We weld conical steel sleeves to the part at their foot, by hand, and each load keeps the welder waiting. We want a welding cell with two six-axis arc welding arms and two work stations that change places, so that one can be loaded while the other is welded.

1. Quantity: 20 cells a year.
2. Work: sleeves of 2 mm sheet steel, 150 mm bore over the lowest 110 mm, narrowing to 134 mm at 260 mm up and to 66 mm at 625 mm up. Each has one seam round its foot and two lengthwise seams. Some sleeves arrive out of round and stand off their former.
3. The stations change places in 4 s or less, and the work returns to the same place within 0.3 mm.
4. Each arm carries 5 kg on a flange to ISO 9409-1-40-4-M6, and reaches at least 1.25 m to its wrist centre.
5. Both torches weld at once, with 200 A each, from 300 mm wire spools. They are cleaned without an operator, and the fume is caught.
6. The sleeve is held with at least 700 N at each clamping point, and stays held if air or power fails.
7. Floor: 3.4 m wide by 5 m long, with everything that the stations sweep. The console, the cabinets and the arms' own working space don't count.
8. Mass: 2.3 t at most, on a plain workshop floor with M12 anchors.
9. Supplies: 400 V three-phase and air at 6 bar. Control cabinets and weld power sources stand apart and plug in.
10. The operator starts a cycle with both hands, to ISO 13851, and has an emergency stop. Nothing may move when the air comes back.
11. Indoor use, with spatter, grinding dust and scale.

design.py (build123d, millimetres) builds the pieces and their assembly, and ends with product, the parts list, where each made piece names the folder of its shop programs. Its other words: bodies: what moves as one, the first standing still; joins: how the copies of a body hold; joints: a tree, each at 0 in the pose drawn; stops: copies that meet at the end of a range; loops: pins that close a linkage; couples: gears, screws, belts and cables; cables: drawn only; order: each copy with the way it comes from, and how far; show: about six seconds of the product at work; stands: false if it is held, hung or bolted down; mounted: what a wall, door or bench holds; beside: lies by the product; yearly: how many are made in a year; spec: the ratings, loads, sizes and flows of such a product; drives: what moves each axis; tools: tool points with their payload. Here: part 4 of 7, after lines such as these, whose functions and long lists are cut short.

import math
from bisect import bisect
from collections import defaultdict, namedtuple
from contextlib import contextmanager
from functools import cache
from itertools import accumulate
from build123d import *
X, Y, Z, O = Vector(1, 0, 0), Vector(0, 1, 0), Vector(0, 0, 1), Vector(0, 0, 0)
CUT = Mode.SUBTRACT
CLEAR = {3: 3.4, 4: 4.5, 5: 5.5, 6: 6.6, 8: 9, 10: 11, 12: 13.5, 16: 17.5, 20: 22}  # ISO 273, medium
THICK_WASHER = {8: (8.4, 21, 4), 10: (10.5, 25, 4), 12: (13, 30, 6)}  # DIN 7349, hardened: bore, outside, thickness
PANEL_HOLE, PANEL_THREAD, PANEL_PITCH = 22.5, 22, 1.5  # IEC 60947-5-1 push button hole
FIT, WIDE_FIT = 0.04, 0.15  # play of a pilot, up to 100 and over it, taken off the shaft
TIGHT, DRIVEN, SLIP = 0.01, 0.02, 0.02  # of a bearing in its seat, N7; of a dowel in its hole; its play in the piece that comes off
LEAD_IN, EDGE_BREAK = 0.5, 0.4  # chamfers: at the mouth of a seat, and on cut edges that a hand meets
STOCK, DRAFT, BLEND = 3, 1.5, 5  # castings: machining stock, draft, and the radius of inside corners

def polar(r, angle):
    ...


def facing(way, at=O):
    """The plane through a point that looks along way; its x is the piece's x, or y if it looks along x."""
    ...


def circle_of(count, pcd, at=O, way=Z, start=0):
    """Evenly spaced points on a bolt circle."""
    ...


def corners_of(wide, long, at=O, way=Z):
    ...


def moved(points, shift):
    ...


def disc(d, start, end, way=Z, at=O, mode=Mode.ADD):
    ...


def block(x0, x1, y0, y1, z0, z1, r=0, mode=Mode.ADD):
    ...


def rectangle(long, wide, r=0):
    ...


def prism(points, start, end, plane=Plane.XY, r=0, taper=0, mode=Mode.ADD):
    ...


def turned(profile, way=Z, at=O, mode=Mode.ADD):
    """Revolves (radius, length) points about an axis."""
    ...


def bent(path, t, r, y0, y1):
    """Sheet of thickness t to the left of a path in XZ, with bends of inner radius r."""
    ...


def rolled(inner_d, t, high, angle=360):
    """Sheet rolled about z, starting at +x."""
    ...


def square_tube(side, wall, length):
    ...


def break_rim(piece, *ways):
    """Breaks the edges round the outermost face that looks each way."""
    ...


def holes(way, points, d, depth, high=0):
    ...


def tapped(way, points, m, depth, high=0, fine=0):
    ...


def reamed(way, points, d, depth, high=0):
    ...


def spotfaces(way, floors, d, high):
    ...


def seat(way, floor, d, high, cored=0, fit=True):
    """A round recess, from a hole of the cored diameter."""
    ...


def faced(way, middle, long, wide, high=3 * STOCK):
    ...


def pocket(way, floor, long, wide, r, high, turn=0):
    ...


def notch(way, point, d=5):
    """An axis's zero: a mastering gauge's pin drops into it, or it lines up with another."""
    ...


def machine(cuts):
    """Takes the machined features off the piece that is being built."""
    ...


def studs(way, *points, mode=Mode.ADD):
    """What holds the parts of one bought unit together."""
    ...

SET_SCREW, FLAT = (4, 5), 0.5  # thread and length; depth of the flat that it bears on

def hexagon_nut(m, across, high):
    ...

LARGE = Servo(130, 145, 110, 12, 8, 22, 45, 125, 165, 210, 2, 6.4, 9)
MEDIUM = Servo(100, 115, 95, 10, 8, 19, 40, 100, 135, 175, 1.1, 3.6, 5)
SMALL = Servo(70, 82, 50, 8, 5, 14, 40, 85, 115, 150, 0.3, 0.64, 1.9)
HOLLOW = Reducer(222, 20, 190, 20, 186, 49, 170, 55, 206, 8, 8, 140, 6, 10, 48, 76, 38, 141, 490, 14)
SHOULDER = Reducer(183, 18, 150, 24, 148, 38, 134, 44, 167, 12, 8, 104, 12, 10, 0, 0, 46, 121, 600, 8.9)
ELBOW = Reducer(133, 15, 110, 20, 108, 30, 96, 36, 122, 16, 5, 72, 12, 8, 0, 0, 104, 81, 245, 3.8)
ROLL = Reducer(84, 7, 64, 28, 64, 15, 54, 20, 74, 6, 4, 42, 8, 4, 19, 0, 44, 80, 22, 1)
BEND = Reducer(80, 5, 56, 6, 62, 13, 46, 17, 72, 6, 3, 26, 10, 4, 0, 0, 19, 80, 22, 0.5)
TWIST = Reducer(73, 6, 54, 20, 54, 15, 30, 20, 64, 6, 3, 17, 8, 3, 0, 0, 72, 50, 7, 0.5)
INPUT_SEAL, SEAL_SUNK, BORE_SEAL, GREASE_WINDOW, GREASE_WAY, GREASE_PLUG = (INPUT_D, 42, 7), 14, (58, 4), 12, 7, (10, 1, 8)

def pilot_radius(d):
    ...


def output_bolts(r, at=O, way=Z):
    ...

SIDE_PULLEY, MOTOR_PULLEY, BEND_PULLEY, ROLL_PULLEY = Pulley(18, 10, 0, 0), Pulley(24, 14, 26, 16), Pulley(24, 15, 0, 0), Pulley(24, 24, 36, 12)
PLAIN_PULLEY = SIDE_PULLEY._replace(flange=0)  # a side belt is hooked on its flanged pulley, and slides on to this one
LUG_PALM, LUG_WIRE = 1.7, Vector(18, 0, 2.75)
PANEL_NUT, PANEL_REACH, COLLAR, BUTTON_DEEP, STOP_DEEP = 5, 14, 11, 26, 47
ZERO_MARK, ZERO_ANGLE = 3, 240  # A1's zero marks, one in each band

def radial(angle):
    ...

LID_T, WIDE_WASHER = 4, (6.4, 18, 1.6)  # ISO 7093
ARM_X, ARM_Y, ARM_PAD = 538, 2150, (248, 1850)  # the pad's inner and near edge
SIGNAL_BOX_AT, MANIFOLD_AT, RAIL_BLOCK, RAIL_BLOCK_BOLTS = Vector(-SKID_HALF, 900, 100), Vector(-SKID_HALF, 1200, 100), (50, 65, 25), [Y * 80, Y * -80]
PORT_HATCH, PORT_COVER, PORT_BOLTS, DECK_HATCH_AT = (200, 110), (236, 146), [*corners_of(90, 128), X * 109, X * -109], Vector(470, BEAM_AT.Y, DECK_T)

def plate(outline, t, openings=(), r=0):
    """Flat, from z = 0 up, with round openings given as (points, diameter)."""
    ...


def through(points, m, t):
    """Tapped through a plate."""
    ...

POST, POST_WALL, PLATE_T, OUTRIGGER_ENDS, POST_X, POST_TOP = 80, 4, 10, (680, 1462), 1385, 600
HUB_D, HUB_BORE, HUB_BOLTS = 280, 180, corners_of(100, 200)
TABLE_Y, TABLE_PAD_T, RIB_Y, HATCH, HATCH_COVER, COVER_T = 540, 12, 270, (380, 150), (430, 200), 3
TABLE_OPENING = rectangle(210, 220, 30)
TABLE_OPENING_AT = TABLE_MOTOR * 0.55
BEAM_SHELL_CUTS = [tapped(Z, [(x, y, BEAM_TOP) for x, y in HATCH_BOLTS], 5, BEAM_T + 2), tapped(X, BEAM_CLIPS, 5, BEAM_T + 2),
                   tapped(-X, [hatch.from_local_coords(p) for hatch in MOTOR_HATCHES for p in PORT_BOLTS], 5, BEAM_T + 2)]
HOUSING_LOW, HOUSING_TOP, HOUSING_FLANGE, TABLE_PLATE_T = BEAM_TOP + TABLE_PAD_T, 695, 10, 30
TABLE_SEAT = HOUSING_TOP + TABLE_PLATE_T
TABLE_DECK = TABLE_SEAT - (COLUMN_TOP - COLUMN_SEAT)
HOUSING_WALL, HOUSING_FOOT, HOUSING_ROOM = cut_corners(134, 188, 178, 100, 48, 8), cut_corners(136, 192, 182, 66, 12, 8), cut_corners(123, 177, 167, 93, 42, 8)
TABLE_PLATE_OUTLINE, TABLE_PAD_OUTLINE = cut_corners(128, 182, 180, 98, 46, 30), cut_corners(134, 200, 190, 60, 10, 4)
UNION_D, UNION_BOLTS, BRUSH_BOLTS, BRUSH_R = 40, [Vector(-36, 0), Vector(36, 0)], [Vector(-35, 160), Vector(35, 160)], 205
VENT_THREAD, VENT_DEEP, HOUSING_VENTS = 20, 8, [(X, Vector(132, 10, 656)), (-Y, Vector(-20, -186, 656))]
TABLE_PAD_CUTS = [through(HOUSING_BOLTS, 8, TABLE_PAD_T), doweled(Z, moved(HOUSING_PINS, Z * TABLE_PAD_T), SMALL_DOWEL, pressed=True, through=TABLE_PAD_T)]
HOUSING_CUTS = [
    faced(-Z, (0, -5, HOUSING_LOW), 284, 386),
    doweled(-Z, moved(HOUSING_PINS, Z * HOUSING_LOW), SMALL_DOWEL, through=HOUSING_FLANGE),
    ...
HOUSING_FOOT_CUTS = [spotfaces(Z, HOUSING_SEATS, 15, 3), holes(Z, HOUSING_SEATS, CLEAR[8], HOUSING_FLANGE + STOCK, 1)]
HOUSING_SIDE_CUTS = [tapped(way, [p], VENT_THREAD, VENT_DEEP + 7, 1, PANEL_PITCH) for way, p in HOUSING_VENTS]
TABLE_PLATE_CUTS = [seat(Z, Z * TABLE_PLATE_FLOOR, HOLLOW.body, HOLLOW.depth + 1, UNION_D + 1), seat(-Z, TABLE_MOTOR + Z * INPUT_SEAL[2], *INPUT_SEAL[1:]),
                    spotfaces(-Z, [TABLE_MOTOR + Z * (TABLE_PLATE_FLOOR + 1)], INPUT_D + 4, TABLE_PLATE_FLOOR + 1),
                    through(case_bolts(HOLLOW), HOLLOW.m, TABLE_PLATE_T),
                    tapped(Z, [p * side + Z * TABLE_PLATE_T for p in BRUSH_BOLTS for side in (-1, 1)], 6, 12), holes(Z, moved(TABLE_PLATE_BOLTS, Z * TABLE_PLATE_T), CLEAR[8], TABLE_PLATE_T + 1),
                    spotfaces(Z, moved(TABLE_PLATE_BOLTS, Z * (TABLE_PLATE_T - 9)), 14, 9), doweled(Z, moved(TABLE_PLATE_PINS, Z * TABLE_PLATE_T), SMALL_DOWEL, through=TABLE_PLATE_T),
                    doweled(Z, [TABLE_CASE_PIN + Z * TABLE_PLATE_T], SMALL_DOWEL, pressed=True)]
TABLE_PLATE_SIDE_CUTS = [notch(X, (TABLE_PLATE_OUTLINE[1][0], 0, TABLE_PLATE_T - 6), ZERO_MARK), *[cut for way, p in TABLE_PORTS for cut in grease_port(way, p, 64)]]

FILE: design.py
@cache
def make_table_pad():
    with BuildPart() as pad:
        plate(TABLE_PAD_OUTLINE, TABLE_PAD_T)
        prism(TABLE_OPENING, 0, TABLE_PAD_T, Plane(TABLE_OPENING_AT), mode=CUT)
        machine(TABLE_PAD_CUTS)
    return pad.part


@cache
def housing_casting():
    low = HOUSING_LOW - STOCK
    with BuildPart() as casting:
        prism(HOUSING_FOOT, low, HOUSING_LOW + HOUSING_FLANGE, taper=DRAFT)
        prism(HOUSING_WALL, low, HOUSING_TOP + STOCK, taper=DRAFT)
        fillet(casting.edges(Select.NEW), 2)
    return casting.part


@cache
def housing_core():
    """The motor's room, with its print below."""
    with BuildPart() as core:
        for end in (TABLE_DECK - STOCK, HOUSING_LOW - 40):
            prism(HOUSING_ROOM, HOUSING_LOW - STOCK, end, taper=DRAFT)
        fillet(core.faces().sort_by(Axis.Z)[-1].edges(), 4)
    return core.part


@cache
def make_table_housing():
    with BuildPart() as housing:
        add(housing_casting())
        add(housing_core(), mode=CUT)
        machine(HOUSING_CUTS + HOUSING_FOOT_CUTS + HOUSING_SIDE_CUTS)
    return housing.part


@cache
def make_vent_plug():
    with BuildPart() as vent:
        turned([(0, -VENT_DEEP), (VENT_THREAD / 2, -VENT_DEEP), (VENT_THREAD / 2, 0), (14, 0), (14, 5, 1.5), (0, 5)])
        with BuildSketch(Plane.XY.offset(5)):
            RegularPolygon(5, 6, major_radius=False)
        extrude(amount=-5, mode=CUT)
    return vent.part


@cache
def table_plate_blank():
    with BuildPart() as blank:
        plate(TABLE_PLATE_OUTLINE, TABLE_PLATE_T, [([O], UNION_D + 1)])
    return blank.part


@cache
def make_table_plate():
    with BuildPart() as top:
        add(table_plate_blank())
        machine(TABLE_PLATE_CUTS + TABLE_PLATE_SIDE_CUTS)
    return top.part


GRIND = 0.25  # off each face of the disc and the track
TABLE_OUTPUT, DISC_TOP, DISC_T, DISC_D, TRACK_T, TRACK_D, TABLE_PILOT = TABLE_SEAT + HOLLOW.out, 850, 12 - 2 * GRIND, 584, 25 - 2 * GRIND, 500, 100
TRACK_LOW = DISC_TOP - DISC_T - TRACK_T
# A disc, a sleeve and a bush on each screw insulate the table from its hub, so no weld current crosses the reducer. Two ceramic dowels drive it. The screws are
# tightened to 25 N m, 13 kN, and their washers spread that to 15 MPa on the bushes' glass-epoxy flanges
ISOLATOR_T, ISOLATOR_D, ISOLATOR_PILOT, ISOLATOR_HOLE, ISOLATOR_FLANGE, TABLE_WASHER = 5, HUB_D + 10, 110, 13.5, 3, (10.5, 36, 5)
TABLE_PCD, TABLE_DOWEL, TABLE_DOWEL_DEEP = 224, (12, 60), 20
TABLE_HUB_TOP, TABLE_PILOT_TOP = TRACK_LOW - ISOLATOR_T, DISC_TOP + 6
ISOLATOR_SLEEVE_PROFILE = [(TABLE_PILOT / 2 + 0.5, TABLE_HUB_TOP), ((ISOLATOR_PILOT - WIDE_FIT) / 2, TABLE_HUB_TOP), ((ISOLATOR_PILOT - WIDE_FIT) / 2, TABLE_PILOT_TOP - 1), (ISOLATOR_PILOT / 2 - 1, TABLE_PILOT_TOP),
                           (TABLE_PILOT / 2 - FIT, TABLE_PILOT_TOP), (TABLE_PILOT / 2 - FIT, TABLE_HUB_TOP + 0.5)]
SLIP_RING, SLIP_RING_BOLTS = (360, 484, 5), circle_of(8, 466)  # the copper that the brushes run on
TABLE_BOLTS, TABLE_PINS, TABLE_HUB_LOW, TABLE_HUB_FLOOR = circle_of(6, TABLE_PCD, start=30), circle_of(2, TABLE_PCD), TABLE_SEAT + 31, TABLE_OUTPUT + 17
TABLE_HUB_PROFILE = [(UNION_D / 2, TABLE_OUTPUT), (HOLLOW.out_d / 2, TABLE_OUTPUT), (HOLLOW.out_d / 2, TABLE_OUTPUT - 3.5), (HOLLOW.out_d / 2 + 0.5, TABLE_OUTPUT - 4), (HOLLOW.rim / 2 + 3, TABLE_OUTPUT - 4), (HOLLOW.rim / 2 + 3, TABLE_HUB_LOW),
                     (HOLLOW.outside / 2 + 4, TABLE_HUB_LOW), (HOLLOW.outside / 2 + 4, TABLE_HUB_LOW + 10),  # a step for the vise
                     (HUB_D / 2, TABLE_HUB_LOW + 10), (HUB_D / 2, TABLE_HUB_TOP), (TABLE_PILOT / 2, TABLE_HUB_TOP), (TABLE_PILOT / 2, TABLE_PILOT_TOP - 1), (TABLE_PILOT / 2 - 1, TABLE_PILOT_TOP), (UNION_D / 2, TABLE_PILOT_TOP)]
# A collar on the hub drives the air union's sleeve. Its set screw and the hoses' fittings are reached through two windows in the stand.
UNION_COLLAR, UNION_SCREW, UNION_SCREW_Z, UNION_BOLT_R, WINDOW_TURN = (90, 30), (8, 25), 22, 32, 45
UNION_COLLAR_BOLTS = [Y * UNION_BOLT_R, Y * -UNION_BOLT_R]
UNION_COLLAR_PROFILE = [(UNION_D / 2 + LEAD_IN, 0), (UNION_COLLAR[0] / 2, 0), (UNION_COLLAR[0] / 2, UNION_COLLAR[1]), (UNION_D / 2, UNION_COLLAR[1]), (UNION_D / 2, LEAD_IN)]
UNION_COLLAR_CUTS = [holes(Z, moved(UNION_COLLAR_BOLTS, Z * UNION_COLLAR[1]), CLEAR[5], UNION_COLLAR[1] + 1),
                     tapped(X, [(UNION_COLLAR[0] / 2, 0, UNION_SCREW_Z)], UNION_SCREW[0], (UNION_COLLAR[0] - UNION_D) / 2 + 4, 1)]
TABLE_HUB_CUTS = [spotfaces(Z, output_bolts(HOLLOW, Z * TABLE_HUB_FLOOR), 18, TABLE_HUB_TOP - TABLE_HUB_FLOOR), holes(Z, output_bolts(HOLLOW, Z * TABLE_HUB_FLOOR), CLEAR[10], TABLE_HUB_FLOOR - TABLE_OUTPUT + 1), tapped(Z, moved(TABLE_BOLTS, Z * TABLE_HUB_TOP), 10, 25),
                  reamed(Z, moved(TABLE_PINS, Z * TABLE_HUB_TOP), TABLE_DOWEL[0] + SLIP, TABLE_DOWEL_DEEP), tapped(Z, [p.rotate(Axis.Z, WINDOW_TURN) + Z * TABLE_PILOT_TOP for p in UNION_COLLAR_BOLTS], 5, 13)]
TABLE_HUB_SIDE_CUTS = [notch(X, (HUB_D / 2, 0, TABLE_HUB_LOW + 16), ZERO_MARK)]
PIVOT, HEEL_SHUT, TOGGLE_LONG = Vector(250, 0, 998), Vector(26, -30), 65  # of a clamp: its lever's pivot, its heel's pin from there at dead centre, its links
CLAMPS, CLAMP_R, CYLINDER_SIDE, CYLINDER_BOLTS = 4, PIVOT.X + HEEL_SHUT.X - TOGGLE_LONG, 64, corners_of(50, 50)
DRUM_D, DRUM_T, DRUM_TOP, DRUM_RING_T, DRUM_FOOT_D, DRUM_BOLTS = 296, 3, 1175, 6, 330, circle_of(4, 314, start=45)
DRUM_SLOT, DRUM_SLOT_R, DRUM_SLOTS, DRUM_SLOT_LOW, AIR_HOLE, AIR_HIGH = (56, 160), 4, (0, 120, 240), 990, 14, 912
DISC_CUTS = [through([(p + X * CLAMP_R).rotate(Axis.Z, 360 * k / CLAMPS) for k in range(CLAMPS) for p in CYLINDER_BOLTS], 6, DISC_T), through(DRUM_BOLTS, 6, DISC_T)]


@cache
def make_table_hub():
    with BuildPart() as hub:
        turned(TABLE_HUB_PROFILE)
        machine(TABLE_HUB_CUTS + TABLE_HUB_SIDE_CUTS)
    return hub.part


@cache
def make_union_collar():
    with BuildPart() as collar:
        turned(UNION_COLLAR_PROFILE)
        machine(UNION_COLLAR_CUTS)
    return collar.part


def table_pins(t):
    return reamed(Z, moved(TABLE_PINS, Z * t), TABLE_DOWEL[0] + SLIP, t + 1, 1)


TRACK_CUTS = [tapped(-Z, SLIP_RING_BOLTS, 5, 10, GRIND), table_pins(TRACK_T)]


def table_holes(t):
    return holes(Z, moved(TABLE_BOLTS, Z * t), ISOLATOR_HOLE, t + 1, 1)


def table_ring(d, t, bore=ISOLATOR_PILOT + 0.4):
    disc(d, 0, t)
    disc(bore, 0, t, mode=CUT)
    machine([table_holes(t)])


@cache
def make_isolating_disc():
    with BuildPart() as isolator:
        table_ring(ISOLATOR_D, ISOLATOR_T)
        for p in TABLE_PINS:
            disc(TABLE_DOWEL[0] + 0.5, 0, ISOLATOR_T, at=p, mode=CUT)
    return isolator.part


@cache
def make_isolating_sleeve():
    with BuildPart() as sleeve:
        turned(ISOLATOR_SLEEVE_PROFILE)
    return sleeve.part


@cache
def make_isolating_bush():
    with BuildPart() as bush:
        turned([(5.2, -52), (6.4, -52), (6.4, 0), (TABLE_WASHER[1] / 2, 0), (TABLE_WASHER[1] / 2, ISOLATOR_FLANGE), (5.2, ISOLATOR_FLANGE)])
    return bush.part


@cache
def make_brush_track():
    with BuildPart() as track:
        table_ring(TRACK_D, TRACK_T)
        break_rim(track, Z, -Z)
        machine(TRACK_CUTS)
    return track.part


@cache
def make_slip_ring():
    bore, outside, t = SLIP_RING
    with BuildPart() as ring:
        disc(outside, 0, t)
        disc(bore, 0, t, mode=CUT)
        for p in SLIP_RING_BOLTS:
            disc(CLEAR[5], 0, t, at=p, mode=CUT)
        break_rim(ring, Z, -Z)
    return ring.part


@cache
def make_table_disc():
    with BuildPart() as table:
        table_ring(DISC_D, DISC_T)
        machine([*DISC_CUTS, table_pins(DISC_T)])
        break_rim(table, Z, -Z)
    return table.part


# The mandrel stands on a tube inside the drum; both ends of this stand are faced and bored after welding.
# The mandrel screws in from above on a stud, by a face spanner in its tip, so it is changed with drum and hoses in place.
STAND_D, STAND_WALL, STAND_FOOT_D, STAND_FOOT_T, STAND_HEAD_T, STAND_SPIGOT = 140, 8, 260, 12, 25, 10
MANDREL_D, MANDREL_TIP, MANDREL_TOP, MANDREL_PILOT, MANDREL_STUD = 150, 66, 1800, (60, 10), (20, 60)
STAND_LOW = DISC_TOP + STAND_FOOT_T
STAND_LONG, STAND_PLUG = DRUM_TOP - STAND_HEAD_T - STAND_LOW, STAND_D / 2 - STAND_WALL - 0.25
STAND_CUTS = [holes(radial(a), [radial(a) * STAND_D / 2 + Z * (AIR_HIGH - STAND_LOW)], AIR_HOLE, STAND_WALL + 1, 1) for a in range(-WINDOW_TURN, 360 - WINDOW_TURN, 360 // CLAMPS)]
STAND_WINDOW, STAND_WINDOW_LOW, STAND_WINDOW_DEEP = (120, 72, 20), 8, 22
STAND_WINDOWS = [pocket(way, way * (STAND_D / 2 - STAND_WINDOW_DEEP) + Z * (STAND_WINDOW_LOW + STAND_WINDOW[0] / 2), *STAND_WINDOW, STAND_WINDOW_DEEP, 90) for way in (X, -X)]
STAND_FOOT_CUTS = [seat(-Z, Z * (STAND_FOOT_T + 1), ISOLATOR_PILOT, STAND_FOOT_T + 1, ISOLATOR_PILOT - 2 * STOCK)]
STAND_HEAD_PROFILE = [(0, -STAND_SPIGOT), (STAND_PLUG - 1, -STAND_SPIGOT), (STAND_PLUG, 1 - STAND_SPIGOT), (STAND_PLUG, 0), (MANDREL_D / 2, 0), (MANDREL_D / 2, STAND_HEAD_T + STOCK), (0, STAND_HEAD_T + STOCK)]
STAND_HEAD_FLOOR = Z * (STAND_HEAD_T - MANDREL_PILOT[1] - 1)
STAND_HEAD_CUTS = [faced(Z, Z * STAND_HEAD_T, MANDREL_D + 4, MANDREL_D + 4), seat(Z, STAND_HEAD_FLOOR, MANDREL_PILOT[0], MANDREL_PILOT[1] + 1),
                   tapped(Z, [STAND_HEAD_FLOOR], MANDREL_STUD[0], STAND_HEAD_FLOOR.Z + STAND_SPIGOT + 5)]
MANDREL_LONG = MANDREL_TOP - DRUM_TOP
MANDREL_PROFILE = [(0, -MANDREL_PILOT[1]), (MANDREL_PILOT[0] / 2 - 1, -MANDREL_PILOT[1]), ((MANDREL_PILOT[0] - FIT) / 2, 1 - MANDREL_PILOT[1]), ((MANDREL_PILOT[0] - FIT) / 2, 0), (MANDREL_D / 2, 0), (MANDREL_D / 2, 110),
                   (MANDREL_D / 2 - 8, 260), (MANDREL_TIP / 2, MANDREL_LONG - 2), (MANDREL_TIP / 2 - 2, MANDREL_LONG), (0, MANDREL_LONG)]
MANDREL_CUTS = [tapped(-Z, [Z * -MANDREL_PILOT[1]], MANDREL_STUD[0], 42)]
MANDREL_TIP_CUTS = [tapped(Z, [Z * MANDREL_LONG], 12, 24), holes(Z, circle_of(2, 42, Z * MANDREL_LONG), 8, 12)]  # for a lifting eye and the spanner


@cache
def stand_foot_blank():
    with BuildPart() as blank:
        table_ring(STAND_FOOT_D, STAND_FOOT_T, ISOLATOR_PILOT - 2 * STOCK)
    return blank.part


@cache
def make_stand_foot():
    with BuildPart() as foot:
        add(stand_foot_blank())
        machine(STAND_FOOT_CUTS)
    return foot.part


@cache
def stand_tube_blank():
    with BuildPart() as blank:
        disc(STAND_D, 0, STAND_LONG)
        disc(STAND_D - 2 * STAND_WALL, 0, STAND_LONG, mode=CUT)
    return blank.part


@cache
def make_stand_tube():
    with BuildPart() as tube:
        add(stand_tube_blank())
        machine(STAND_WINDOWS + STAND_CUTS)
    return tube.part


@cache
def stand_head_blank():
    with BuildPart() as blank:
        turned(STAND_HEAD_PROFILE)
    return blank.part


@cache
def make_stand_head():
    with BuildPart() as head:
        add(stand_head_blank())
        machine(STAND_HEAD_CUTS)
    return head.part


@cache
def make_mandrel():
    with BuildPart() as mandrel:
        turned(MANDREL_PROFILE)
        machine(MANDREL_CUTS + MANDREL_TIP_CUTS)
    return mandrel.part


DRUM_LOW = DISC_TOP + DRUM_RING_T
DRUM_HIGH = DRUM_TOP - DRUM_RING_T - DRUM_LOW
DRUM_TURN = 60  # of its seam, from the first clamp
DRUM_HOLES = [((a - DRUM_TURN) % 360, AIR_HIGH - DRUM_LOW, AIR_HOLE) for a in range(0, 360, 360 // CLAMPS)]
DRUM_WINDOWS = [((a - DRUM_TURN) % 360, DRUM_SLOT_LOW + DRUM_SLOT[1] / 2 - DRUM_LOW) for a in DRUM_SLOTS]


@cache
def make_drum():
    with BuildPart() as drum:
        rolled(DRUM_D - 2 * DRUM_T, DRUM_T, DRUM_HIGH)
        for angle, z, d in DRUM_HOLES:
            disc(d, DRUM_D / 2 - 10, DRUM_D / 2 + 2, radial(angle), Z * z, CUT)
        for angle, z in DRUM_WINDOWS:
            prism(rectangle(*DRUM_SLOT, DRUM_SLOT_R), DRUM_D / 2 - 10, DRUM_D / 2 + 2, Plane(Z * z, x_dir=radial(angle + 90), z_dir=radial(angle)), mode=CUT)
    return drum.part


@cache
def make_drum_foot():
    with BuildPart() as ring:
        disc(DRUM_FOOT_D, 0, DRUM_RING_T)
        disc(DRUM_D - 20, 0, DRUM_RING_T, mode=CUT)
        for p in DRUM_BOLTS:
            disc(CLEAR[6], 0, DRUM_RING_T, at=p, mode=CUT)
    return ring.part


@cache
def make_drum_top():
    with BuildPart() as ring:
        disc(DRUM_D, 0, DRUM_RING_T)
        disc(MANDREL_D + 2, 0, DRUM_RING_T, mode=CUT)
    return ring.part


UNION_STEM, UNION_TOP, UNION_FLAT = 26, TABLE_PILOT_TOP + UNION_COLLAR[1] + 4 - TABLE_DECK, TABLE_PILOT_TOP + UNION_SCREW_Z - TABLE_DECK


@cache
def make_union_stem():
    """Rotary air union with slip ring, from the housing's deck up the table's axis."""
    with BuildPart() as stem:
        block(-44, 44, -21, 21, -8, 0, r=8)
        disc(UNION_D, 0, 90)
        disc(UNION_STEM, 90, UNION_TOP - 20)
        for p in UNION_BOLTS:
            disc(CLEAR[5], -8, 0, at=p, mode=CUT)
    return stem.part


@cache
def make_union_sleeve():
    with BuildPart() as sleeve:
        disc(2 * pilot_radius(UNION_D), 101, UNION_TOP)
        block(UNION_D / 2 - FLAT, UNION_D, -UNION_D, UNION_D, UNION_FLAT - 8, UNION_FLAT + 8, mode=CUT)
        disc(UNION_STEM + 0.1, 101, UNION_TOP - 19, mode=CUT)
    return sleeve.part


BRUSH, BRUSH_TOP, BRUSH_PLACES, HOLDER_HALF = (40, 30), TRACK_LOW - SLIP_RING[2] - TABLE_SEAT, [Vector(x, BRUSH_R, 40) for x in (-23, 23)], 50


@cache
def make_brush_holder():
    """Stands on z = 0 and reaches out along +y."""
    with BuildPart() as holder:
        block(-HOLDER_HALF, HOLDER_HALF, 146, 230, 0, 12, r=5)
        block(-HOLDER_HALF, HOLDER_HALF, 180, 230, 12, BRUSH_TOP - 10, r=5)
        for p in BRUSH_PLACES:
            prism(rectangle(*BRUSH), 0, BRUSH_TOP, Plane(p), mode=CUT)
        for p in BRUSH_BOLTS:
            disc(CLEAR[6], 0, 12, at=p, mode=CUT)
    return holder.part


@cache
def make_brush():
    with BuildPart() as brush:
        prism(rectangle(*BRUSH), 0, BRUSH_TOP - BRUSH_PLACES[0].Z)
    return brush.part

# ---------------------------------------------------------------- lever clamps: x outward from the table's axis
# Each is a toggle. Its cylinder pulls a slide down, and two links push the lever's heel outward, until they stand 2 degrees past level and the piston is home;
# so it stays shut without air. The jaw is shimmed to press with 720 N on a master of the thinnest sheet, 1.83. On the thickest it presses with 992 N. The links then
# carry 7.8 kN, and 9.8 at their centre, which a needle roller behind the slide takes off the rod. The roller below is good for 8.4 only, and must give way to a
# full-complement one for at least 10. Passing the centre takes 690 N of the cylinder's 820. The pins run in lined bushes
CYLINDER_HIGH, CYLINDER_BORE, CYLINDER_STROKE, ROD_D, ROD_OUT, ROD_THREAD, CYLINDER_PORTS = 75.5, 50, 45, 20, 8, 15, (14, 60)
BLOCK_LOW, BLOCK_TOP, BLOCK_ENDS, BLOCK_HALF, LUG_TOP, LUG_END, SLOT_FLOOR = DISC_TOP + CYLINDER_HIGH, 978, (168, 320), 45, 1024, 272, 953
BLOCK_BOLT_SEAT, CLAMP_SWING, LEVER_T, HEEL_T, PIN_D, TOGGLE_WIDE, TOGGLE_T = BLOCK_LOW + 14, 42, 40, 19, 12, 22, 10
# Wrapped bushes ISO 3547, 12 x 14, in seats of 14 H7: they hold by their own oversize. Once pressed in, their bores are sized with a burnishing mandrel to run on the m6 pins
PIN_BUSH_SEAT, PIN_BUSH_OVER, PIN_PLAY = 14, 0.04, 0.03
PIN_BUSH = (PIN_D + PIN_PLAY, PIN_BUSH_SEAT + PIN_BUSH_OVER)
PIVOT_BUSH, TOGGLE_BUSH, TRACK_ROLLER = (*PIN_BUSH, LEVER_T / 2), (*PIN_BUSH, TOGGLE_T), (10, 30, 15)
HEEL = HEEL_SHUT.rotate(Axis.Z, -CLAMP_SWING)  # from the pivot, open
TOGGLE_OPEN = math.degrees(math.acos((PIVOT.X + HEEL.X - CLAMP_R) / TOGGLE_LONG))  # the links' slope
SLIDE_PIN, SLIDE_LOW = Vector(CLAMP_R, 0, PIVOT.Z + HEEL.Y + polar(TOGGLE_LONG, TOGGLE_OPEN)[1]), BLOCK_LOW + ROD_OUT + CYLINDER_STROKE
SLIDE_BACK, SLIDE_EYE = 12, SLIDE_PIN.Z - SLIDE_LOW
SLIDE = [(1 - SLIDE_BACK, 0), (TOGGLE_WIDE / 2, 0), (TOGGLE_WIDE / 2, SLIDE_EYE + TOGGLE_WIDE / 2, 6), (-SLIDE_BACK, SLIDE_EYE + TOGGLE_WIDE / 2), (-SLIDE_BACK, 5)]  # from the rod's end
ROLLER_PIN = Vector(CLAMP_R - SLIDE_BACK - TRACK_ROLLER[1] / 2, 0, PIVOT.Z + HEEL_SHUT.Y)
PAD_SIZE, PAD_PLATE_T, JAW_SHIM_T, INSULATOR_T, JAW_T, JAW_GROOVE, JAW_RISE, JAW_BOLTS = (104, 60), 10, 1, 10, 30, 24, 237, [Vector(-38, 0), Vector(38, 0)]
SLEEVE_T, JAW_NIP = 2, 1.07  # the work's wall, and how far lever, block and disc spring at the jaw
JAW_SHUT = math.sqrt((MANDREL_D + 2 * SLEEVE_T) ** 2 - JAW_GROOVE ** 2) / 2 - JAW_NIP
PAD_SEAT, PAD_WAY = (v.rotate(Axis.Z, -CLAMP_SWING) for v in (Vector(JAW_SHUT + JAW_T + INSULATOR_T + JAW_SHIM_T + PAD_PLATE_T - PIVOT.X, JAW_RISE), Y))
LEVER_BACK = [Vector(37, 14), Vector(159, 217)]
LEVER = [(-14, -53, 12), (13, -53, 20), (33, -25, 30), (LEVER_BACK[0].X, LEVER_BACK[0].Y, 10), (LEVER_BACK[1].X, LEVER_BACK[1].Y, 3), *[tuple(PAD_SEAT + PAD_WAY * end)[:2] for end in (24, -24)],
         (98, 209, 3), (5, 54, 10), (-17, 8, 20)]  # from the pivot, open
WEAR_FACE, WEAR_ENDS, WEAR_WIDE = 20, (42, 122), 25  # from the pivot, shut: the wear plate's face then stands upright, its middle on the pusher's axis
CHEEK, CHEEK_AT, CHEEK_BOLTS = (84, 48, 6), Vector(216, 0, 950), [Vector(-22, 0), Vector(6, 0)]
CLAMP_LID, CLAMP_LID_T, CLAMP_LID_BOLTS = (BLOCK_ENDS[0], 220), 3, [Vector(177, -37), Vector(177, 37)]
ROD_AT = X * CLAMP_R


def lever_back(high):
    """A point of the shut lever's back."""
    low, top = (p.rotate(Axis.Z, CLAMP_SWING) for p in LEVER_BACK)
    return low.X + (top.X - low.X) * (high - low.Y) / (top.Y - low.Y), high


def channel(way, ends, floor, wide, r, high):
    return pocket(way, (sum(ends) / 2, 0, floor), ends[1] - ends[0], wide, r, high)


BLOCK_CUTS = [
    channel(Z, (LUG_END, BLOCK_ENDS[1] + 12), BLOCK_TOP, 2 * BLOCK_HALF + 20, 10, LUG_TOP - BLOCK_TOP),
    channel(Z, (190, 308), SLOT_FLOOR, LEVER_T + 1, 9.5, LUG_TOP - SLOT_FLOOR),  # for lever and links
    channel(-Z, (231, 308), SLOT_FLOOR + 1, LEVER_T + 1, 9.5, SLOT_FLOOR + 1 - BLOCK_LOW),  # for the heel; scale drops out here
    channel(-Z, (195, 227), SLOT_FLOOR + 1, ROD_D + 6, 6.5, SLOT_FLOOR + 1 - BLOCK_LOW),  # for rod and slide
    pocket(-X, (CLAMP_R - SLIDE_BACK + 2, 0, ROLLER_PIN.Z), TRACK_ROLLER[1] + 14, TRACK_ROLLER[2] + 0.6, 6.5, CLAMP_R - SLIDE_BACK + 2 - BLOCK_ENDS[0], 90),
    spotfaces(Z, moved(CYLINDER_BOLTS, ROD_AT + Z * BLOCK_BOLT_SEAT), 11, LUG_TOP - BLOCK_BOLT_SEAT),
    holes(-Z, moved(CYLINDER_BOLTS, ROD_AT + Z * BLOCK_LOW), CLEAR[6], BLOCK_BOLT_SEAT - BLOCK_LOW + 1),
    tapped(Z, moved(CLAMP_LID_BOLTS, Z * LUG_TOP), 5, 10),
    reamed(Y, [PIVOT + Y * BLOCK_HALF], PIN_D - DRIVEN, 2 * BLOCK_HALF + 1),
    reamed(Y, [ROLLER_PIN + Y * BLOCK_HALF], TRACK_ROLLER[0] - DRIVEN, 2 * BLOCK_HALF + 1),
    holes(Y, [SLIDE_PIN + Y * BLOCK_HALF], PIN_D + 1, 2 * BLOCK_HALF + 1),  # for fitting the slide's pin
    *[tapped(way, [CHEEK_AT + p + way * BLOCK_HALF for p in CHEEK_BOLTS], 5, 9) for way in (Y, -Y)]]
BLOCK_OUTLINE = [(x + sum(BLOCK_ENDS) / 2, y, r) for x, y, r in rectangle(BLOCK_ENDS[1] - BLOCK_ENDS[0], 2 * BLOCK_HALF)]
SLIDE_CUTS, SLIDE_END_CUTS = [reamed(Z, [(0, SLIDE_EYE, HEEL_T)], PIN_D - DRIVEN, HEEL_T + 1)], [tapped(-Y, [Z * HEEL_T / 2], 10, ROD_THREAD + 3)]
TOGGLE_CUTS = [reamed(Z, [(x, 0, TOGGLE_T) for x in (0, TOGGLE_LONG)], PIN_BUSH_SEAT, TOGGLE_T + 1)]
TOGGLE_STEEP = TOGGLE_OPEN + 3.5  # the links' steepest slope to the lever, a third of the way down
HEEL_RELIEF = HEEL + Vector(23, 9).rotate(Axis.Z, 180 - TOGGLE_STEEP)  # the middle of the room for a link, in each face of the lever
LEVER_CUTS = [*[pocket(way, HEEL_RELIEF + Z * LEVER_T / 2 + way * HEEL_T / 2, 94, 42, 9.5, (LEVER_T - HEEL_T) / 2, -way.Z * TOGGLE_STEEP) for way in (Z, -Z)],
              reamed(Z, [Z * LEVER_T], PIN_BUSH_SEAT, LEVER_T + 1), reamed(Z, [HEEL + Z * (LEVER_T + HEEL_T) / 2], PIN_D - DRIVEN, HEEL_T + 1)]
JAW_FLOOR, JAW_BUSH_T = 8, 2  # its screws are tightened to 4 N m, 3 kN, and their washers spread that to 15 MPa on the bushes' glass-epoxy flanges
JAW_CUTS = [pocket(Z, Z * (JAW_T - 4), PAD_SIZE[0] + 22, JAW_GROOVE, 10, 4), spotfaces(Z, moved(JAW_BOLTS, Z * JAW_FLOOR), WIDE_WASHER[1] + 2, JAW_T - JAW_FLOOR), holes(Z, moved(JAW_BOLTS, Z * JAW_FLOOR), 8.2, JAW_FLOOR + 1)]
JAW_PLATE_CUTS = [through(JAW_BOLTS, 6, PAD_PLATE_T)]
SWITCH, CLAMP_SWITCH_AT = (4, 6, 30), Vector(-CYLINDER_SIDE / 2, 14, 15)  # a cylinder's switch in its slot: deep, wide, long
# A valve in each port, which throttles the air both in and out, sets the speed: 90 mm/s shutting, and 65 opening, when the piston has to stop the swinging lever
CLAMP_VALVE, CLAMP_VALVE_TUBE = (16, 26), 18  # diameter and length; from the barrel to its tube


@cache
def make_cylinder_switch():
    with BuildPart() as switch:
        block(0, SWITCH[0], -SWITCH[1] / 2, SWITCH[1] / 2, 0, SWITCH[2])
    return switch.part


@cache
def make_clamp_cylinder():
    half = CYLINDER_SIDE / 2
    with BuildPart() as barrel:
        block(-half, half, -half, half, 0, CYLINDER_HIGH, r=6)
        disc(CYLINDER_BORE, 7, 7 + 16 + CYLINDER_STROKE, mode=CUT)
        disc(ROD_D + 0.1, 10, CYLINDER_HIGH, mode=CUT)
        block(-half, SWITCH[0] - half, CLAMP_SWITCH_AT.Y - SWITCH[1] / 2, CLAMP_SWITCH_AT.Y + SWITCH[1] / 2, 0, CYLINDER_HIGH, mode=CUT)
        for p in CYLINDER_BOLTS:
            disc(CLEAR[6], 0, CYLINDER_HIGH, at=p, mode=CUT)
        studs(Y, *[(0, -half, port) for port in CYLINDER_PORTS], mode=CUT)
    return barrel.part


@cache
def make_clamp_piston():
    with BuildPart() as piston:
        disc(CYLINDER_BORE - 0.1, 7, 7 + 16)
        disc(ROD_D, 7, CYLINDER_HIGH + ROD_OUT)
        disc(10, CYLINDER_HIGH + ROD_OUT - ROD_THREAD, CYLINDER_HIGH + ROD_OUT, mode=CUT)
    return piston.part


@cache
def make_clamp_block():
    with BuildPart() as clamp:
        prism(BLOCK_OUTLINE, BLOCK_LOW, LUG_TOP)
        machine(BLOCK_CUTS)
    return clamp.part


@cache
def make_clamp_lid():
    with BuildPart() as lid:
        plate([(x + sum(CLAMP_LID) / 2, y, r) for x, y, r in rectangle(CLAMP_LID[1] - CLAMP_LID[0], 2 * BLOCK_HALF, 2)], CLAMP_LID_T, [(CLAMP_LID_BOLTS, CLEAR[5])])
    return lid.part


@cache
def make_clamp_slide():
    """Its back is hardened and ground."""
    with BuildPart() as slide:
        prism(SLIDE, 0, HEEL_T)
        machine(SLIDE_CUTS + SLIDE_END_CUTS)
    return slide.part


@cache
def make_toggle_link():
    with BuildPart() as link:
        with BuildSketch():
            with Locations((TOGGLE_LONG / 2, 0)):
                SlotCenterToCenter(TOGGLE_LONG, TOGGLE_WIDE)
        extrude(amount=TOGGLE_T)
        machine(TOGGLE_CUTS)
    return link.part


@cache
def lever_blank():
    with BuildPart() as blank:
        prism(LEVER, 0, LEVER_T)
    return blank.part


@cache
def make_clamp_lever():
    with BuildPart() as lever:
        add(lever_blank())
        machine(LEVER_CUTS)
    return lever.part


@cache
def make_wear_plate():
    with BuildPart() as wear:
        plate([lever_back(WEAR_ENDS[0]), *[(WEAR_FACE, high, 1) for high in WEAR_ENDS], lever_back(WEAR_ENDS[1])], WEAR_WIDE)
    return wear.part


@cache
def make_jaw_plate():
    with BuildPart() as carrier:
        plate(rectangle(*PAD_SIZE, 3), PAD_PLATE_T)
        machine(JAW_PLATE_CUTS)
    return carrier.part


@cache
def make_jaw_shim():
    """Sets the jaw's force."""
    with BuildPart() as shim:
        plate(rectangle(*PAD_SIZE, 3), JAW_SHIM_T, [(JAW_BOLTS, CLEAR[6])])
    return shim.part


INSULATOR_CUTS = [holes(Z, moved(JAW_BOLTS, Z * INSULATOR_T), CLEAR[6], INSULATOR_T + 1)]
INSULATOR_OUTLINE, JAW_OUTLINE = rectangle(PAD_SIZE[0] + 6, PAD_SIZE[1] + 6, 3), rectangle(*PAD_SIZE, 3)


@cache
def make_insulator():
    with BuildPart() as insulator:
        prism(INSULATOR_OUTLINE, 0, INSULATOR_T)
        machine(INSULATOR_CUTS)
    return insulator.part


@cache
def make_jaw():
    with BuildPart() as jaw:
        prism(JAW_OUTLINE, 0, JAW_T)
        machine(JAW_CUTS)
    return jaw.part


@cache
def make_jaw_bush():
    """Keeps the weld current off the jaw's screws."""
    with BuildPart() as bush:
        turned([(3.1, 0), (4, 0), (4, JAW_FLOOR), (WIDE_WASHER[1] / 2, JAW_FLOOR), (WIDE_WASHER[1] / 2, JAW_FLOOR + JAW_BUSH_T), (3.1, JAW_FLOOR + JAW_BUSH_T)])
    return bush.part


@cache
def make_cheek():
    """Keeps spatter off the clamp block."""
    with BuildPart() as cheek:
        plate(rectangle(*CHEEK[:2], 2), CHEEK[2], [(CHEEK_BOLTS, CLEAR[5])])
    return cheek.part


# ---------------------------------------------------------------- end brackets: y outward along the beam
# A sleeve that stands proud of the mandrel stops a toggle short of its centre, where it is weak. The table brings each clamp to the pusher, whose 1550 N act 82 above
# the lever's pivot and add 530 N at the jaw, 237 above it. That lays the sleeve on; the toggle goes over centre and holds it, and the pusher goes back.
END_FOOT_Y, END_FOOT, END_BOLTS, END_FOOT_T, END_POST_Y, SHELF_TOP, SHELF_END, SHELF_HALF = 885, (220, 150), corners_of(170, 90), 15, 920, 930, 1390, 60
END_POST_LOW, SHELF_LOW, SHELF_START = HOUSING_LOW + END_FOOT_T, SHELF_TOP - END_FOOT_T, END_POST_Y - POST / 2
OUTER_GUSSET = [(END_POST_Y + POST / 2, 770), (SHELF_END - 20, SHELF_LOW - 15), (SHELF_END - 20, SHELF_LOW), (END_POST_Y + POST / 2, SHELF_LOW)]
INNER_GUSSET = [(815, END_POST_LOW), (SHELF_START, END_POST_LOW), (SHELF_START, 895), (SHELF_START - 8, 895)]
RISER, RISER_WALL, RISER_ENDS, RISER_BOLTS, PUSH_BOLTS = 100, 8, (980, 1390), corners_of(52, 280), corners_of(50, 385)
RISER_MIDDLE, RISER_TOP = sum(RISER_ENDS) / 2, SHELF_TOP + RISER
PUSH_SIDE, PUSH_AXIS, PUSH_HALF, PUSH_CAP, PUSH_BORE, PUSH_RANGE, PUSH_THREAD = 75, 50, 160.5, 40.5, 63, (-32, 168), (16, 1.5, 32)
PUSH_ROD_END, PUSH_PORT, ROD_NUT, PUSHER_LONG = PUSH_HALF + 37 - PUSH_RANGE[0], PUSH_HALF - PUSH_CAP / 2, 8, 42
PUSH_PORT_HIGH, SPEED_VALVE, PUSH_SWITCHES = PUSH_AXIS + 10, (20, 16), [Vector(2 - PUSH_SIDE / 2, y, PUSH_AXIS - 12) for y in (115, -10)]  # they report back, and home on a jaw
END_PAD_CUTS = [through(END_BOLTS, 10, TABLE_PAD_T)]
RISER_CUTS = [tapped(way, [(p.X, way.Y * RISER / 2, p.Y + RISER_MIDDLE - RISER_ENDS[0]) for p in bolts], 8, RISER_WALL + 3) for way, bolts in ((Y, RISER_BOLTS), (-Y, PUSH_BOLTS))]
PUSHER_PROFILE = [(0, 0), (25, 0), (25, PUSHER_LONG - 10), (15, PUSHER_LONG - 1), (6, PUSHER_LONG), (0, PUSHER_LONG)]  # crowned, so it bears on its axis
PUSHER_CUTS = [tapped(-Z, [O], PUSH_THREAD[0], PUSH_THREAD[2] - ROD_NUT + 3, fine=PUSH_THREAD[1])]


@cache
def make_end_pad():
    with BuildPart() as pad:
        plate(rectangle(END_FOOT[0] + 20, END_FOOT[1], 4), TABLE_PAD_T)
        machine(END_PAD_CUTS)
    return pad.part


@cache
def make_end_foot():
    with BuildPart() as foot:
        plate(rectangle(*END_FOOT, 4), END_FOOT_T, [(END_BOLTS, CLEAR[10])])
    return foot.part


@cache
def make_end_post():
    with BuildPart() as tube:
        square_tube(POST, POST_WALL, SHELF_LOW - END_POST_LOW)
    return tube.part


@cache
def make_shelf():
    with BuildPart() as shelf:
        plate([(-SHELF_HALF, SHELF_START), (SHELF_HALF, SHELF_START), (SHELF_HALF, SHELF_END), (-SHELF_HALF, SHELF_END)], END_FOOT_T, [(moved(RISER_BOLTS, Y * RISER_MIDDLE), CLEAR[8] + 2)], r=4)
        break_rim(shelf, Z, -Z)
    return shelf.part


@cache
def make_outer_gusset():
    with BuildPart() as gusset:
        plate(OUTER_GUSSET, PLATE_T)
        break_rim(gusset, Z, -Z)
    return gusset.part


@cache
def make_inner_gusset():
    with BuildPart() as gusset:
        plate(INNER_GUSSET, PLATE_T)
    return gusset.part


@cache
def make_riser():
    with BuildPart() as tube:
        square_tube(RISER, RISER_WALL, RISER_ENDS[1] - RISER_ENDS[0])
        machine(RISER_CUTS)
    return tube.part


@cache
def make_push_cylinder():
    """ISO 15552, on its feet; the rod leaves toward -y."""
    half = PUSH_SIDE / 2
    with BuildPart() as barrel:
        prism([(x, z + PUSH_AXIS, r) for x, z, r in rectangle(PUSH_SIDE - 4, PUSH_SIDE - 4, 10)], -PUSH_HALF, PUSH_HALF, Plane.XZ)
        disc(45, PUSH_HALF, PUSH_HALF + 27, -Y, Z * PUSH_AXIS)
        for side in (-1, 1):
            prism([(-half, 0), (half, 0), (half, PUSH_AXIS + half, 4), (-half, PUSH_AXIS + half, 4)], side * (PUSH_HALF - PUSH_CAP), side * PUSH_HALF, Plane.XZ)
            block(-half, half, *sorted((side * PUSH_HALF, side * (PUSH_HALF + 44))), 0, 6)
            studs(X, (-half, -side * PUSH_PORT, PUSH_PORT_HIGH), mode=CUT)
            for z in (-12, 12):
                block(*sorted((side * (half - 6), side * half)), PUSH_CAP - PUSH_HALF, PUSH_HALF - PUSH_CAP, PUSH_AXIS + z - 3, PUSH_AXIS + z + 3, mode=CUT)  # switch slots
        disc(PUSH_BORE, -115, 115, Y, Z * PUSH_AXIS, CUT)
        disc(ROD_D + 0.1, -PUSH_ROD_END, 0, Y, Z * PUSH_AXIS, CUT)
        for p in PUSH_BOLTS:
            disc(CLEAR[8], 0, 6, at=p, mode=CUT)
    return barrel.part


@cache
def make_speed_valve(d, long):
    """In a cylinder's port: G3/8 on an end cylinder, G1/4 on a clamp's."""
    with BuildPart() as valve:
        disc(d, 0, long)
        chamfer(valve.edges().filter_by(GeomType.CIRCLE), 2)
        studs(-Z, O)
    return valve.part


@cache
def make_push_rod():
    rear = 115 + PUSH_RANGE[0]
    with BuildPart() as rod:
        disc(PUSH_BORE - 0.1, rear - 30, rear, Y, Z * PUSH_AXIS)
        disc(ROD_D, -PUSH_ROD_END, rear - 30, Y, Z * PUSH_AXIS)
        disc(PUSH_THREAD[0], -PUSH_ROD_END - PUSH_THREAD[2], -PUSH_ROD_END, Y, Z * PUSH_AXIS)
    return rod.part


@cache
def make_rod_nut():
    with BuildPart() as nut:
        hexagon_nut(PUSH_THREAD[0], 24, ROD_NUT)
    return nut.part


@cache
def make_pusher():
    with BuildPart() as pusher:
        turned(PUSHER_PROFILE)
        machine(PUSHER_CUTS)
    return pusher.part


# ================================================================ two-hand console, about its stand
CONSOLE_AT, CONSOLE_TOP, CONSOLE, CONSOLE_HIGH, CONSOLE_R, CONSOLE_T, CONSOLE_FLOOR = Vector(2049, -588, 0), 930, (388, 112), 86, 14, 2, 8
CONSOLE_LOW = CONSOLE_TOP - CONSOLE_T - CONSOLE_HIGH
CONSOLE_IN = (CONSOLE[0] / 2 - CONSOLE_T, CONSOLE[1] / 2 - CONSOLE_T)
START_X, SMALL_BUTTON_X = 152, 58  # the start buttons' heads are 264 apart, ISO 13851
BUTTONS = [(-START_X, "Start", BUTTON_DEEP), (-SMALL_BUTTON_X, "Stop", BUTTON_DEEP), (0, "Emergency stop", STOP_DEEP), (SMALL_BUTTON_X, "Reset", BUTTON_DEEP), (START_X, "Start", BUTTON_DEEP)]
CONSOLE_PATH = [(-CONSOLE_IN[0], 0), (-CONSOLE_IN[0], CONSOLE_IN[1]), (CONSOLE_IN[0], CONSOLE_IN[1]), (CONSOLE_IN[0], 0)]
CONSOLE_SCREWS, CONSOLE_STAND, CONSOLE_STAND_WALL, CONSOLE_BASE = (-100, 100), 50, 3, 360
HOOD_X, HOOD_WIDE, HOOD_T, HOOD_BEND, HOOD_HIGH, HOOD_BACK = 104, 108, 3, 30, 76, 66
HOOD_PATH, CONSOLE_EARTH = [(0, 0), (0, HOOD_HIGH), (90, HOOD_HIGH)], Vector(90, 30, CONSOLE_FLOOR)
CONSOLE_FLOOR_CUTS = [*[tapped(way, [(x, way.Y * (CONSOLE_IN[1] - 0.2), CONSOLE_FLOOR / 2) for x in CONSOLE_SCREWS], 4, 9) for way in (Y, -Y)], through([CONSOLE_EARTH], 5, CONSOLE_FLOOR)]


@cache
def make_console_top():
    with BuildPart() as top:
        plate(rectangle(*CONSOLE, CONSOLE_R + CONSOLE_T), CONSOLE_T, [([(x, 0) for x, *_ in BUTTONS], PANEL_HOLE)])
        break_rim(top, Z)
    return top.part


@cache
def make_console_wall():
    with BuildPart() as wall:
        bent(CONSOLE_PATH, CONSOLE_T, CONSOLE_R, -CONSOLE_HIGH / 2, CONSOLE_HIGH / 2)
        for x in CONSOLE_SCREWS:
            disc(CLEAR[4], CONSOLE_IN[1], CONSOLE[1], at=(x, (CONSOLE_FLOOR - CONSOLE_HIGH) / 2, 0), mode=CUT)
    return wall.part


@cache
def make_button_hood():
    with BuildPart() as hood:
        bent(HOOD_PATH, HOOD_T, HOOD_BEND, -HOOD_WIDE / 2, HOOD_WIDE / 2)
    return hood.part


@cache
def make_hood_back():
    with BuildPart() as back:
        plate([(0, 0), (HOOD_BACK, 0), (HOOD_BACK, HOOD_HIGH), (0, HOOD_HIGH, HOOD_BEND)], HOOD_T)
    return back.part


@cache
def make_console_floor():
    with BuildPart() as floor:
        plate(rectangle(2 * CONSOLE_IN[0] - 0.4, 2 * CONSOLE_IN[1] - 0.4, CONSOLE_R), CONSOLE_FLOOR, [([O], 30)])
        break_rim(floor, -Z)
        machine(CONSOLE_FLOOR_CUTS)
    return floor.part


CONSOLE_OUTLET, CONSOLE_OUTLET_HIGH = 20, 40
CONSOLE_STAND_CUTS = [holes(Y, [(0, CONSOLE_STAND / 2, CONSOLE_OUTLET_HIGH)], CONSOLE_OUTLET, CONSOLE_STAND_WALL + 1)]


@cache
def make_console_stand():
    with BuildPart() as tube:
        square_tube(CONSOLE_STAND, CONSOLE_STAND_WALL, CONSOLE_LOW - PLATE_T)
        machine(CONSOLE_STAND_CUTS)
    return tube.part


@cache
def make_console_base():
    with BuildPart() as base:
        plate(rectangle(CONSOLE_BASE, CONSOLE_BASE, 30), PLATE_T, [(corners_of(CONSOLE_BASE - 60, CONSOLE_BASE - 60), CLEAR[12])])
        break_rim(base, Z)
    return base.part


# ================================================================ the operator's step, on the floor beside the outer table
# The swing drive's box, 230 up, passes inside it, and the beam 130 above it.
TREAD_AT, TREAD_HIGH, TREAD_T, TREAD_IN, TREAD_HALF, TREAD_FOOT = Vector(480, -500, 0), 250, 6, 225, 250, 70
TREAD_PATH = [(-TREAD_IN - TREAD_FOOT, 0), (-TREAD_IN, 0), (-TREAD_IN, TREAD_HIGH - TREAD_T), (TREAD_IN, TREAD_HIGH - TREAD_T), (TREAD_IN, 0), (TREAD_IN + TREAD_FOOT, 0)]
TREAD_BOLTS = corners_of(532, 400)


@cache
def make_loading_step():
    """Its x runs along the beam."""
    with BuildPart() as tread:
        bent(TREAD_PATH, TREAD_T, TREAD_T, -TREAD_HALF, TREAD_HALF)
        for p in TREAD_BOLTS:
            disc(CLEAR[12], 0, TREAD_T, at=p, mode=CUT)  # floor anchors
    return tread.part


# ================================================================ mobile fume extractor, from the middle of its front
EXTRACTOR_AT, EXTRACTOR_HALF, EXTRACTOR_DEEP, EXTRACTOR_LOW, EXTRACTOR_TOP = Vector(-10, 2725, 0), 335, 660, 150, 1255
HOSE_D, HOSE_BEND, HOSE_RIB, HOOD_WAY = 180, 210, 30, Vector(-0.45, -0.3, -0.85).normalized()
DUCT = [Vector(p) for p in ((-180, 170, EXTRACTOR_TOP), (-180, 170, 1350), (-325, 90, 1600), (-380, 70, 2620), (-385, -600, 2200))]
HOSE_START, HOSE_END = DUCT[1] + (DUCT[2] - DUCT[1]) * 0.75, DUCT[-1] + HOOD_WAY * 100


def duct(points, d, wall):
    with BuildLine() as path:
        FilletPolyline(*points, radius=HOSE_BEND)
    with BuildSketch(facing((points[1] - points[0]).normalized(), points[0])) as section:
        Circle(d / 2)
        Circle(d / 2 - wall, mode=CUT)
    sweep(section.sketch, path.wire())
    return path.edges()


@cache
def make_extractor_cabinet():
    with BuildPart() as cabinet:
        block(-EXTRACTOR_HALF, EXTRACTOR_HALF, 0, EXTRACTOR_DEEP, EXTRACTOR_LOW, EXTRACTOR_TOP, r=8)
        prism([(EXTRACTOR_HALF, EXTRACTOR_LOW + 60), (EXTRACTOR_HALF + 90, EXTRACTOR_LOW + 60), (EXTRACTOR_HALF + 90, 1110), (EXTRACTOR_HALF, 1160)], -EXTRACTOR_DEEP + 20, -20, Plane.XZ)  # silencer
        for low, high in ((EXTRACTOR_LOW + 30, 560), (570, 1160)):  # filter doors
            block(40 - EXTRACTOR_HALF, EXTRACTOR_HALF - 20, -10, 0, low, high)
        disc(40, 10, 40, -Y, (80 - EXTRACTOR_HALF, 0, 900))  # latch
        disc(30, 150, 520, Y, (EXTRACTOR_HALF + 45, 0, 1205))  # push handle
        for y in (170, 500):
            disc(20, EXTRACTOR_HALF, EXTRACTOR_HALF + 45, X, (0, y, 1205))
    return cabinet.part


@cache
def make_extractor_castor():
    with BuildPart() as castor:
        disc(125, -18, 18, Y, Z * 62.5)
        prism([(-14, 50, 10), (14, 50, 10), (50, EXTRACTOR_LOW), (-40, EXTRACTOR_LOW)], -24, 24, Plane.XZ)
    return castor.part


@cache
def make_extractor_elbow():
    with BuildPart() as elbow:
        duct([*DUCT[:2], HOSE_START], HOSE_D + 60, 35)
    return elbow.part


@cache
def make_extractor_hose():
    with BuildPart() as hose:
        for run in duct([HOSE_START, *DUCT[2:], HOSE_END], HOSE_D, 5).filter_by(GeomType.LINE):  # ribs on the straight runs only
            if (count := int(run.length / HOSE_RIB) - 1) > 2:
                ribs = [(HOSE_D / 2 + (5 if k % 2 else -2), (k + 1) * HOSE_RIB / 2) for k in range(2 * count + 1)]
                turned([(HOSE_D / 2 - 3, ribs[0][1]), *ribs, (HOSE_D / 2 - 3, ribs[-1][1])], run % 0, run @ 0)
    return hose.part


@cache
def make_extractor_hood():
    with BuildPart() as hood:
        turned([(HOSE_D / 2 - 8, 0), (HOSE_D / 2 + 6, 0), (HOSE_D / 2 + 6, 30), (125, 110), (180, 140), (180, 160), (170, 160), (118, 120), (HOSE_D / 2 - 8, 32)], HOOD_WAY, HOSE_END)
        disc(36, 0, 190, -HOOD_WAY, facing(HOOD_WAY, HOSE_END).from_local_coords((-90, 120, 132)))  # grip
    return hood.part


@cache
def make_extractor_clamp():
    with BuildPart() as clamp:
        turned([(HOSE_D / 2 + 6, 4), (HOSE_D / 2 + 8, 4), (HOSE_D / 2 + 8, 20), (HOSE_D / 2 + 6, 20)], HOOD_WAY, HOSE_END)
    return clamp.part


# ================================================================ putting it together
PLACES, BODIES, STEPS = defaultdict(list), defaultdict(list), [[]]
JOINS, JOINTS, LOOPS, COUPLES, DRIVES, STOPS, TOOLS, CABLES = [], [], [], [], [], [], [], []
WORLD, SKID, BEAM_JUNCTION = Location(), "skid", Z * 535  # where the leads part, under the beam's hatch
EARTH_SHEATH = "#8fb01e plastic"
SIGNAL_TEE, AIR_TEE = (p + Vector(12 - RAIL_BLOCK[0], 0, -RAIL_BLOCK[2]) for p in (SIGNAL_BOX_AT, MANIFOLD_AT))  # the ports under the two blocks
HOSE_RUN = [((-100, TABLE_Y + 60, 440), Y), ((-100, 905, 490), Y + Z * 0.2), ((-85, 1019, 644), Z), ((-85, 1025, 712), Z + Y * 0.1), ((-85, 1040, 790), Z + Y * 0.4), ((-85, 1084, 846), Y + Z * 0.7),
            ((-85, 1171, 900), Y + Z * 0.7)]  # to an end cylinder; a tie sits at each of the four points before the last
FRONT_SWITCH_RUN = [((-72, 1045, 900), Z), ((-62, 1075, 970), Y), ((-60, 1112, 995), Z)]  # its cable leaves the hoses at the third tie
REAR_SWITCH_PLUG = ((-72, 1225, 990), Z)
DATA_LOOP = [((19, 45, 35), X + Y * 0.7 + Z), ((24, 46, 86), Z - X * 0.6 - Y * 0.5), ((-25, 21, 92), -X - Y * 0.4 - Z * 0.9)]  # in the junction box, from the data socket round to the board
ARMS = {"right": (ARM_X, 1.5, -97, 86), "left": (-ARM_X, 2, -106, 87)}  # place across the skid; A1, A2 and A3 as they stand
WIRE_LOOPS = {"right": [((-560, 350, 945), Z - X), ((-780, 425, 1205), Z), ((-640, 195, 1360), X - Y * 0.8)],  # the wire's conduit, from the column's axis
              "left": [((-440, 160, 820), Z * 0.4 - X - Y * 0.5), ((-830, -40, 1030), Z - Y * 0.6), ((-600, -30, 1100), X + Z * 0.2)]}
RANGES = {"A1": (-155, 155), "A2": (-180, 65), "A3": (-15, 158), "A4": (-350, 350), "A5": (-130, 130), "A6": (-350, 350)}
SERVO_NAMES = {LARGE: "Large servo", MEDIUM: "Medium servo", SMALL: "Small servo"}
REDUCER_NAMES = {HOLLOW: "Hollow reducer", SHOULDER: "A2 reducer", ELBOW: "A3 reducer", ROLL: "A4 reducer", BEND: "A5 reducer", TWIST: "A6 reducer"}
PULLEY_NAMES = {SIDE_PULLEY: "Wrist pulley", PLAIN_PULLEY: "Plain pulley", MOTOR_PULLEY: "Motor pulley", BEND_PULLEY: "A5 tube pulley", ROLL_PULLEY: "A4 tube pulley"}


def at(frame, point=O, way=Z, turn=0):
    return frame * Location(facing(way, point)) * Rot(0, 0, turn)


def where(frame, point=O):
    return [round(v, 4) for v in (frame * Pos(Vector(point))).position]


def heading(frame, way=Z):
    return [round(v, 6) for v in (frame * Pos(Vector(way).normalized())).position - frame.position]


def copy(piece, place, body):
    PLACES[piece].append(place)
    BODIES[body].append(name := f"{piece}-{len(PLACES[piece])}")
    return name


def step(names, frame, way, travel):
    STEPS[-1].append({"put": list(names), "from": heading(frame, way), "travel": travel})


def fit(piece, place, body, travel=40, way=Z, weld=(), press=()):
    """Puts one copy in, from way in its own frame."""
    name = copy(piece, place, body)
    step([name], place, way, travel)
    JOINS.extend([name, other, kind] for kind, others in (("weld", weld), ("press", press)) for other in others)  # welds: MAG fillets
    return name


def fit_unit(parts, way, travel):
    """Puts the parts of one bought unit in together."""
    names = [copy(*part) for part in parts]
    step(names, parts[0][1], way, travel)
    return names


@contextmanager
def aside(group, frame, way, travel):
    STEPS.append([])
    yield
    steps = STEPS.pop()
    STEPS[-1].append({"group": group, "steps": steps})
    step(["@" + group], frame, way, travel)


def screws(m, length, frame, points, way, body, kind="Screw"):
    names = [copy(f"{kind} M{m}x{length}", at(frame, p, way), body) for p in points]
    step(names, frame, way, length + 2)
    return names


def washers(piece, frame, points, way, body, travel=10):
    step([copy(piece, at(frame, p, way), body) for p in points], frame, way, travel)


def washered_screws(m, length, frame, seats, way, body, travel=10):
    washers(f"Thick washer M{m}", frame, seats, way, body, travel)
    screws(m, length, frame, moved(seats, way * THICK_WASHER[m][2]), way, body)


def grease_plugs(frame, ports, body):
    for way, p in ports:
        fit("Grease plug", at(frame, p, way), body, GREASE_PLUG[2] + 4)


def hatch(piece, place, body):
    fit(piece, place, body, 20)
    screws(5, 10, place, moved(PORT_BOLTS, Z * COVER_T), Z, body, "Button screw")


def dowels(size, frame, points, way, body, into):
    """Pressed half-way into a face that looks along way. The last is a diamond pin, its lands square to the line to the round one or, if it is alone, to the pilot on z."""
    d, long = size
    *others, last = moved(points, way * -long / 2)
    centre = others[0] if others else Z * last.Z
    names = [*[copy(f"Dowel {d}x{long}", at(frame, p, way), body) for p in others], copy(f"Diamond pin {d}x{long}", frame * Location(Plane(last, x_dir=centre - last, z_dir=way)), body)]
    step(names, frame, way, long)
    JOINS.extend([name, into, "press"] for name in names)


def from_the_side(piece, frame, points, way, body, travel, across):
    """Fasteners that come in from the nearer side, under what overhangs them, and then along their axis."""
    for p in points:
        path = [[reach * v for v in heading(frame, leg)] for reach, leg in ((travel, way), (120, across * p.dot(across)))]
        STEPS[-1].append({"put": [copy(piece, at(frame, p, way), body)], "path": path})


def earth(place, body):
    """A lug under a screw of its own, on bare metal; gives the point that its lead leaves."""
    fit("Earth lug", place, body, 10)
    screws(5, 10, place, [Z * LUG_PALM], Z, body)
    return body, place, LUG_WIRE


def set_screw(place, z, bore, body, travel=14):
    return fit("Set screw M4x5", at(place, (bore / 2 - FLAT + SET_SCREW[1], 0, z), X), body, travel)


def joint(name, on, moves, place, way=Z, limits=None, kind="hinge", **more):
    JOINTS.append({"name": name, "type": kind, "on": on, "moves": moves, "at": where(place), "axis": heading(place, way), **({"range": list(limits)} if limits else {}), **more})


def spinner(name, on, place, way, follows, between, **how):
    """A shaft of the drive train, which follows the next one toward the joint."""
    joint(name, on, name, place, way)
    COUPLES.append({"follows": name, "drive": follows, "between": between, **how})


def drive(name, by, rated, speed, **more):
    DRIVES.append({"joint": name, "by": by, "rated": rated, "peak": 2 * rated, "speed": speed, "brake": True, **more})


def cable(d, finish, *points):
    CABLES.append({"d": d, "finish": finish, "through": [[body, where(frame, p), heading(frame, way)] for body, frame, p, way in points]})
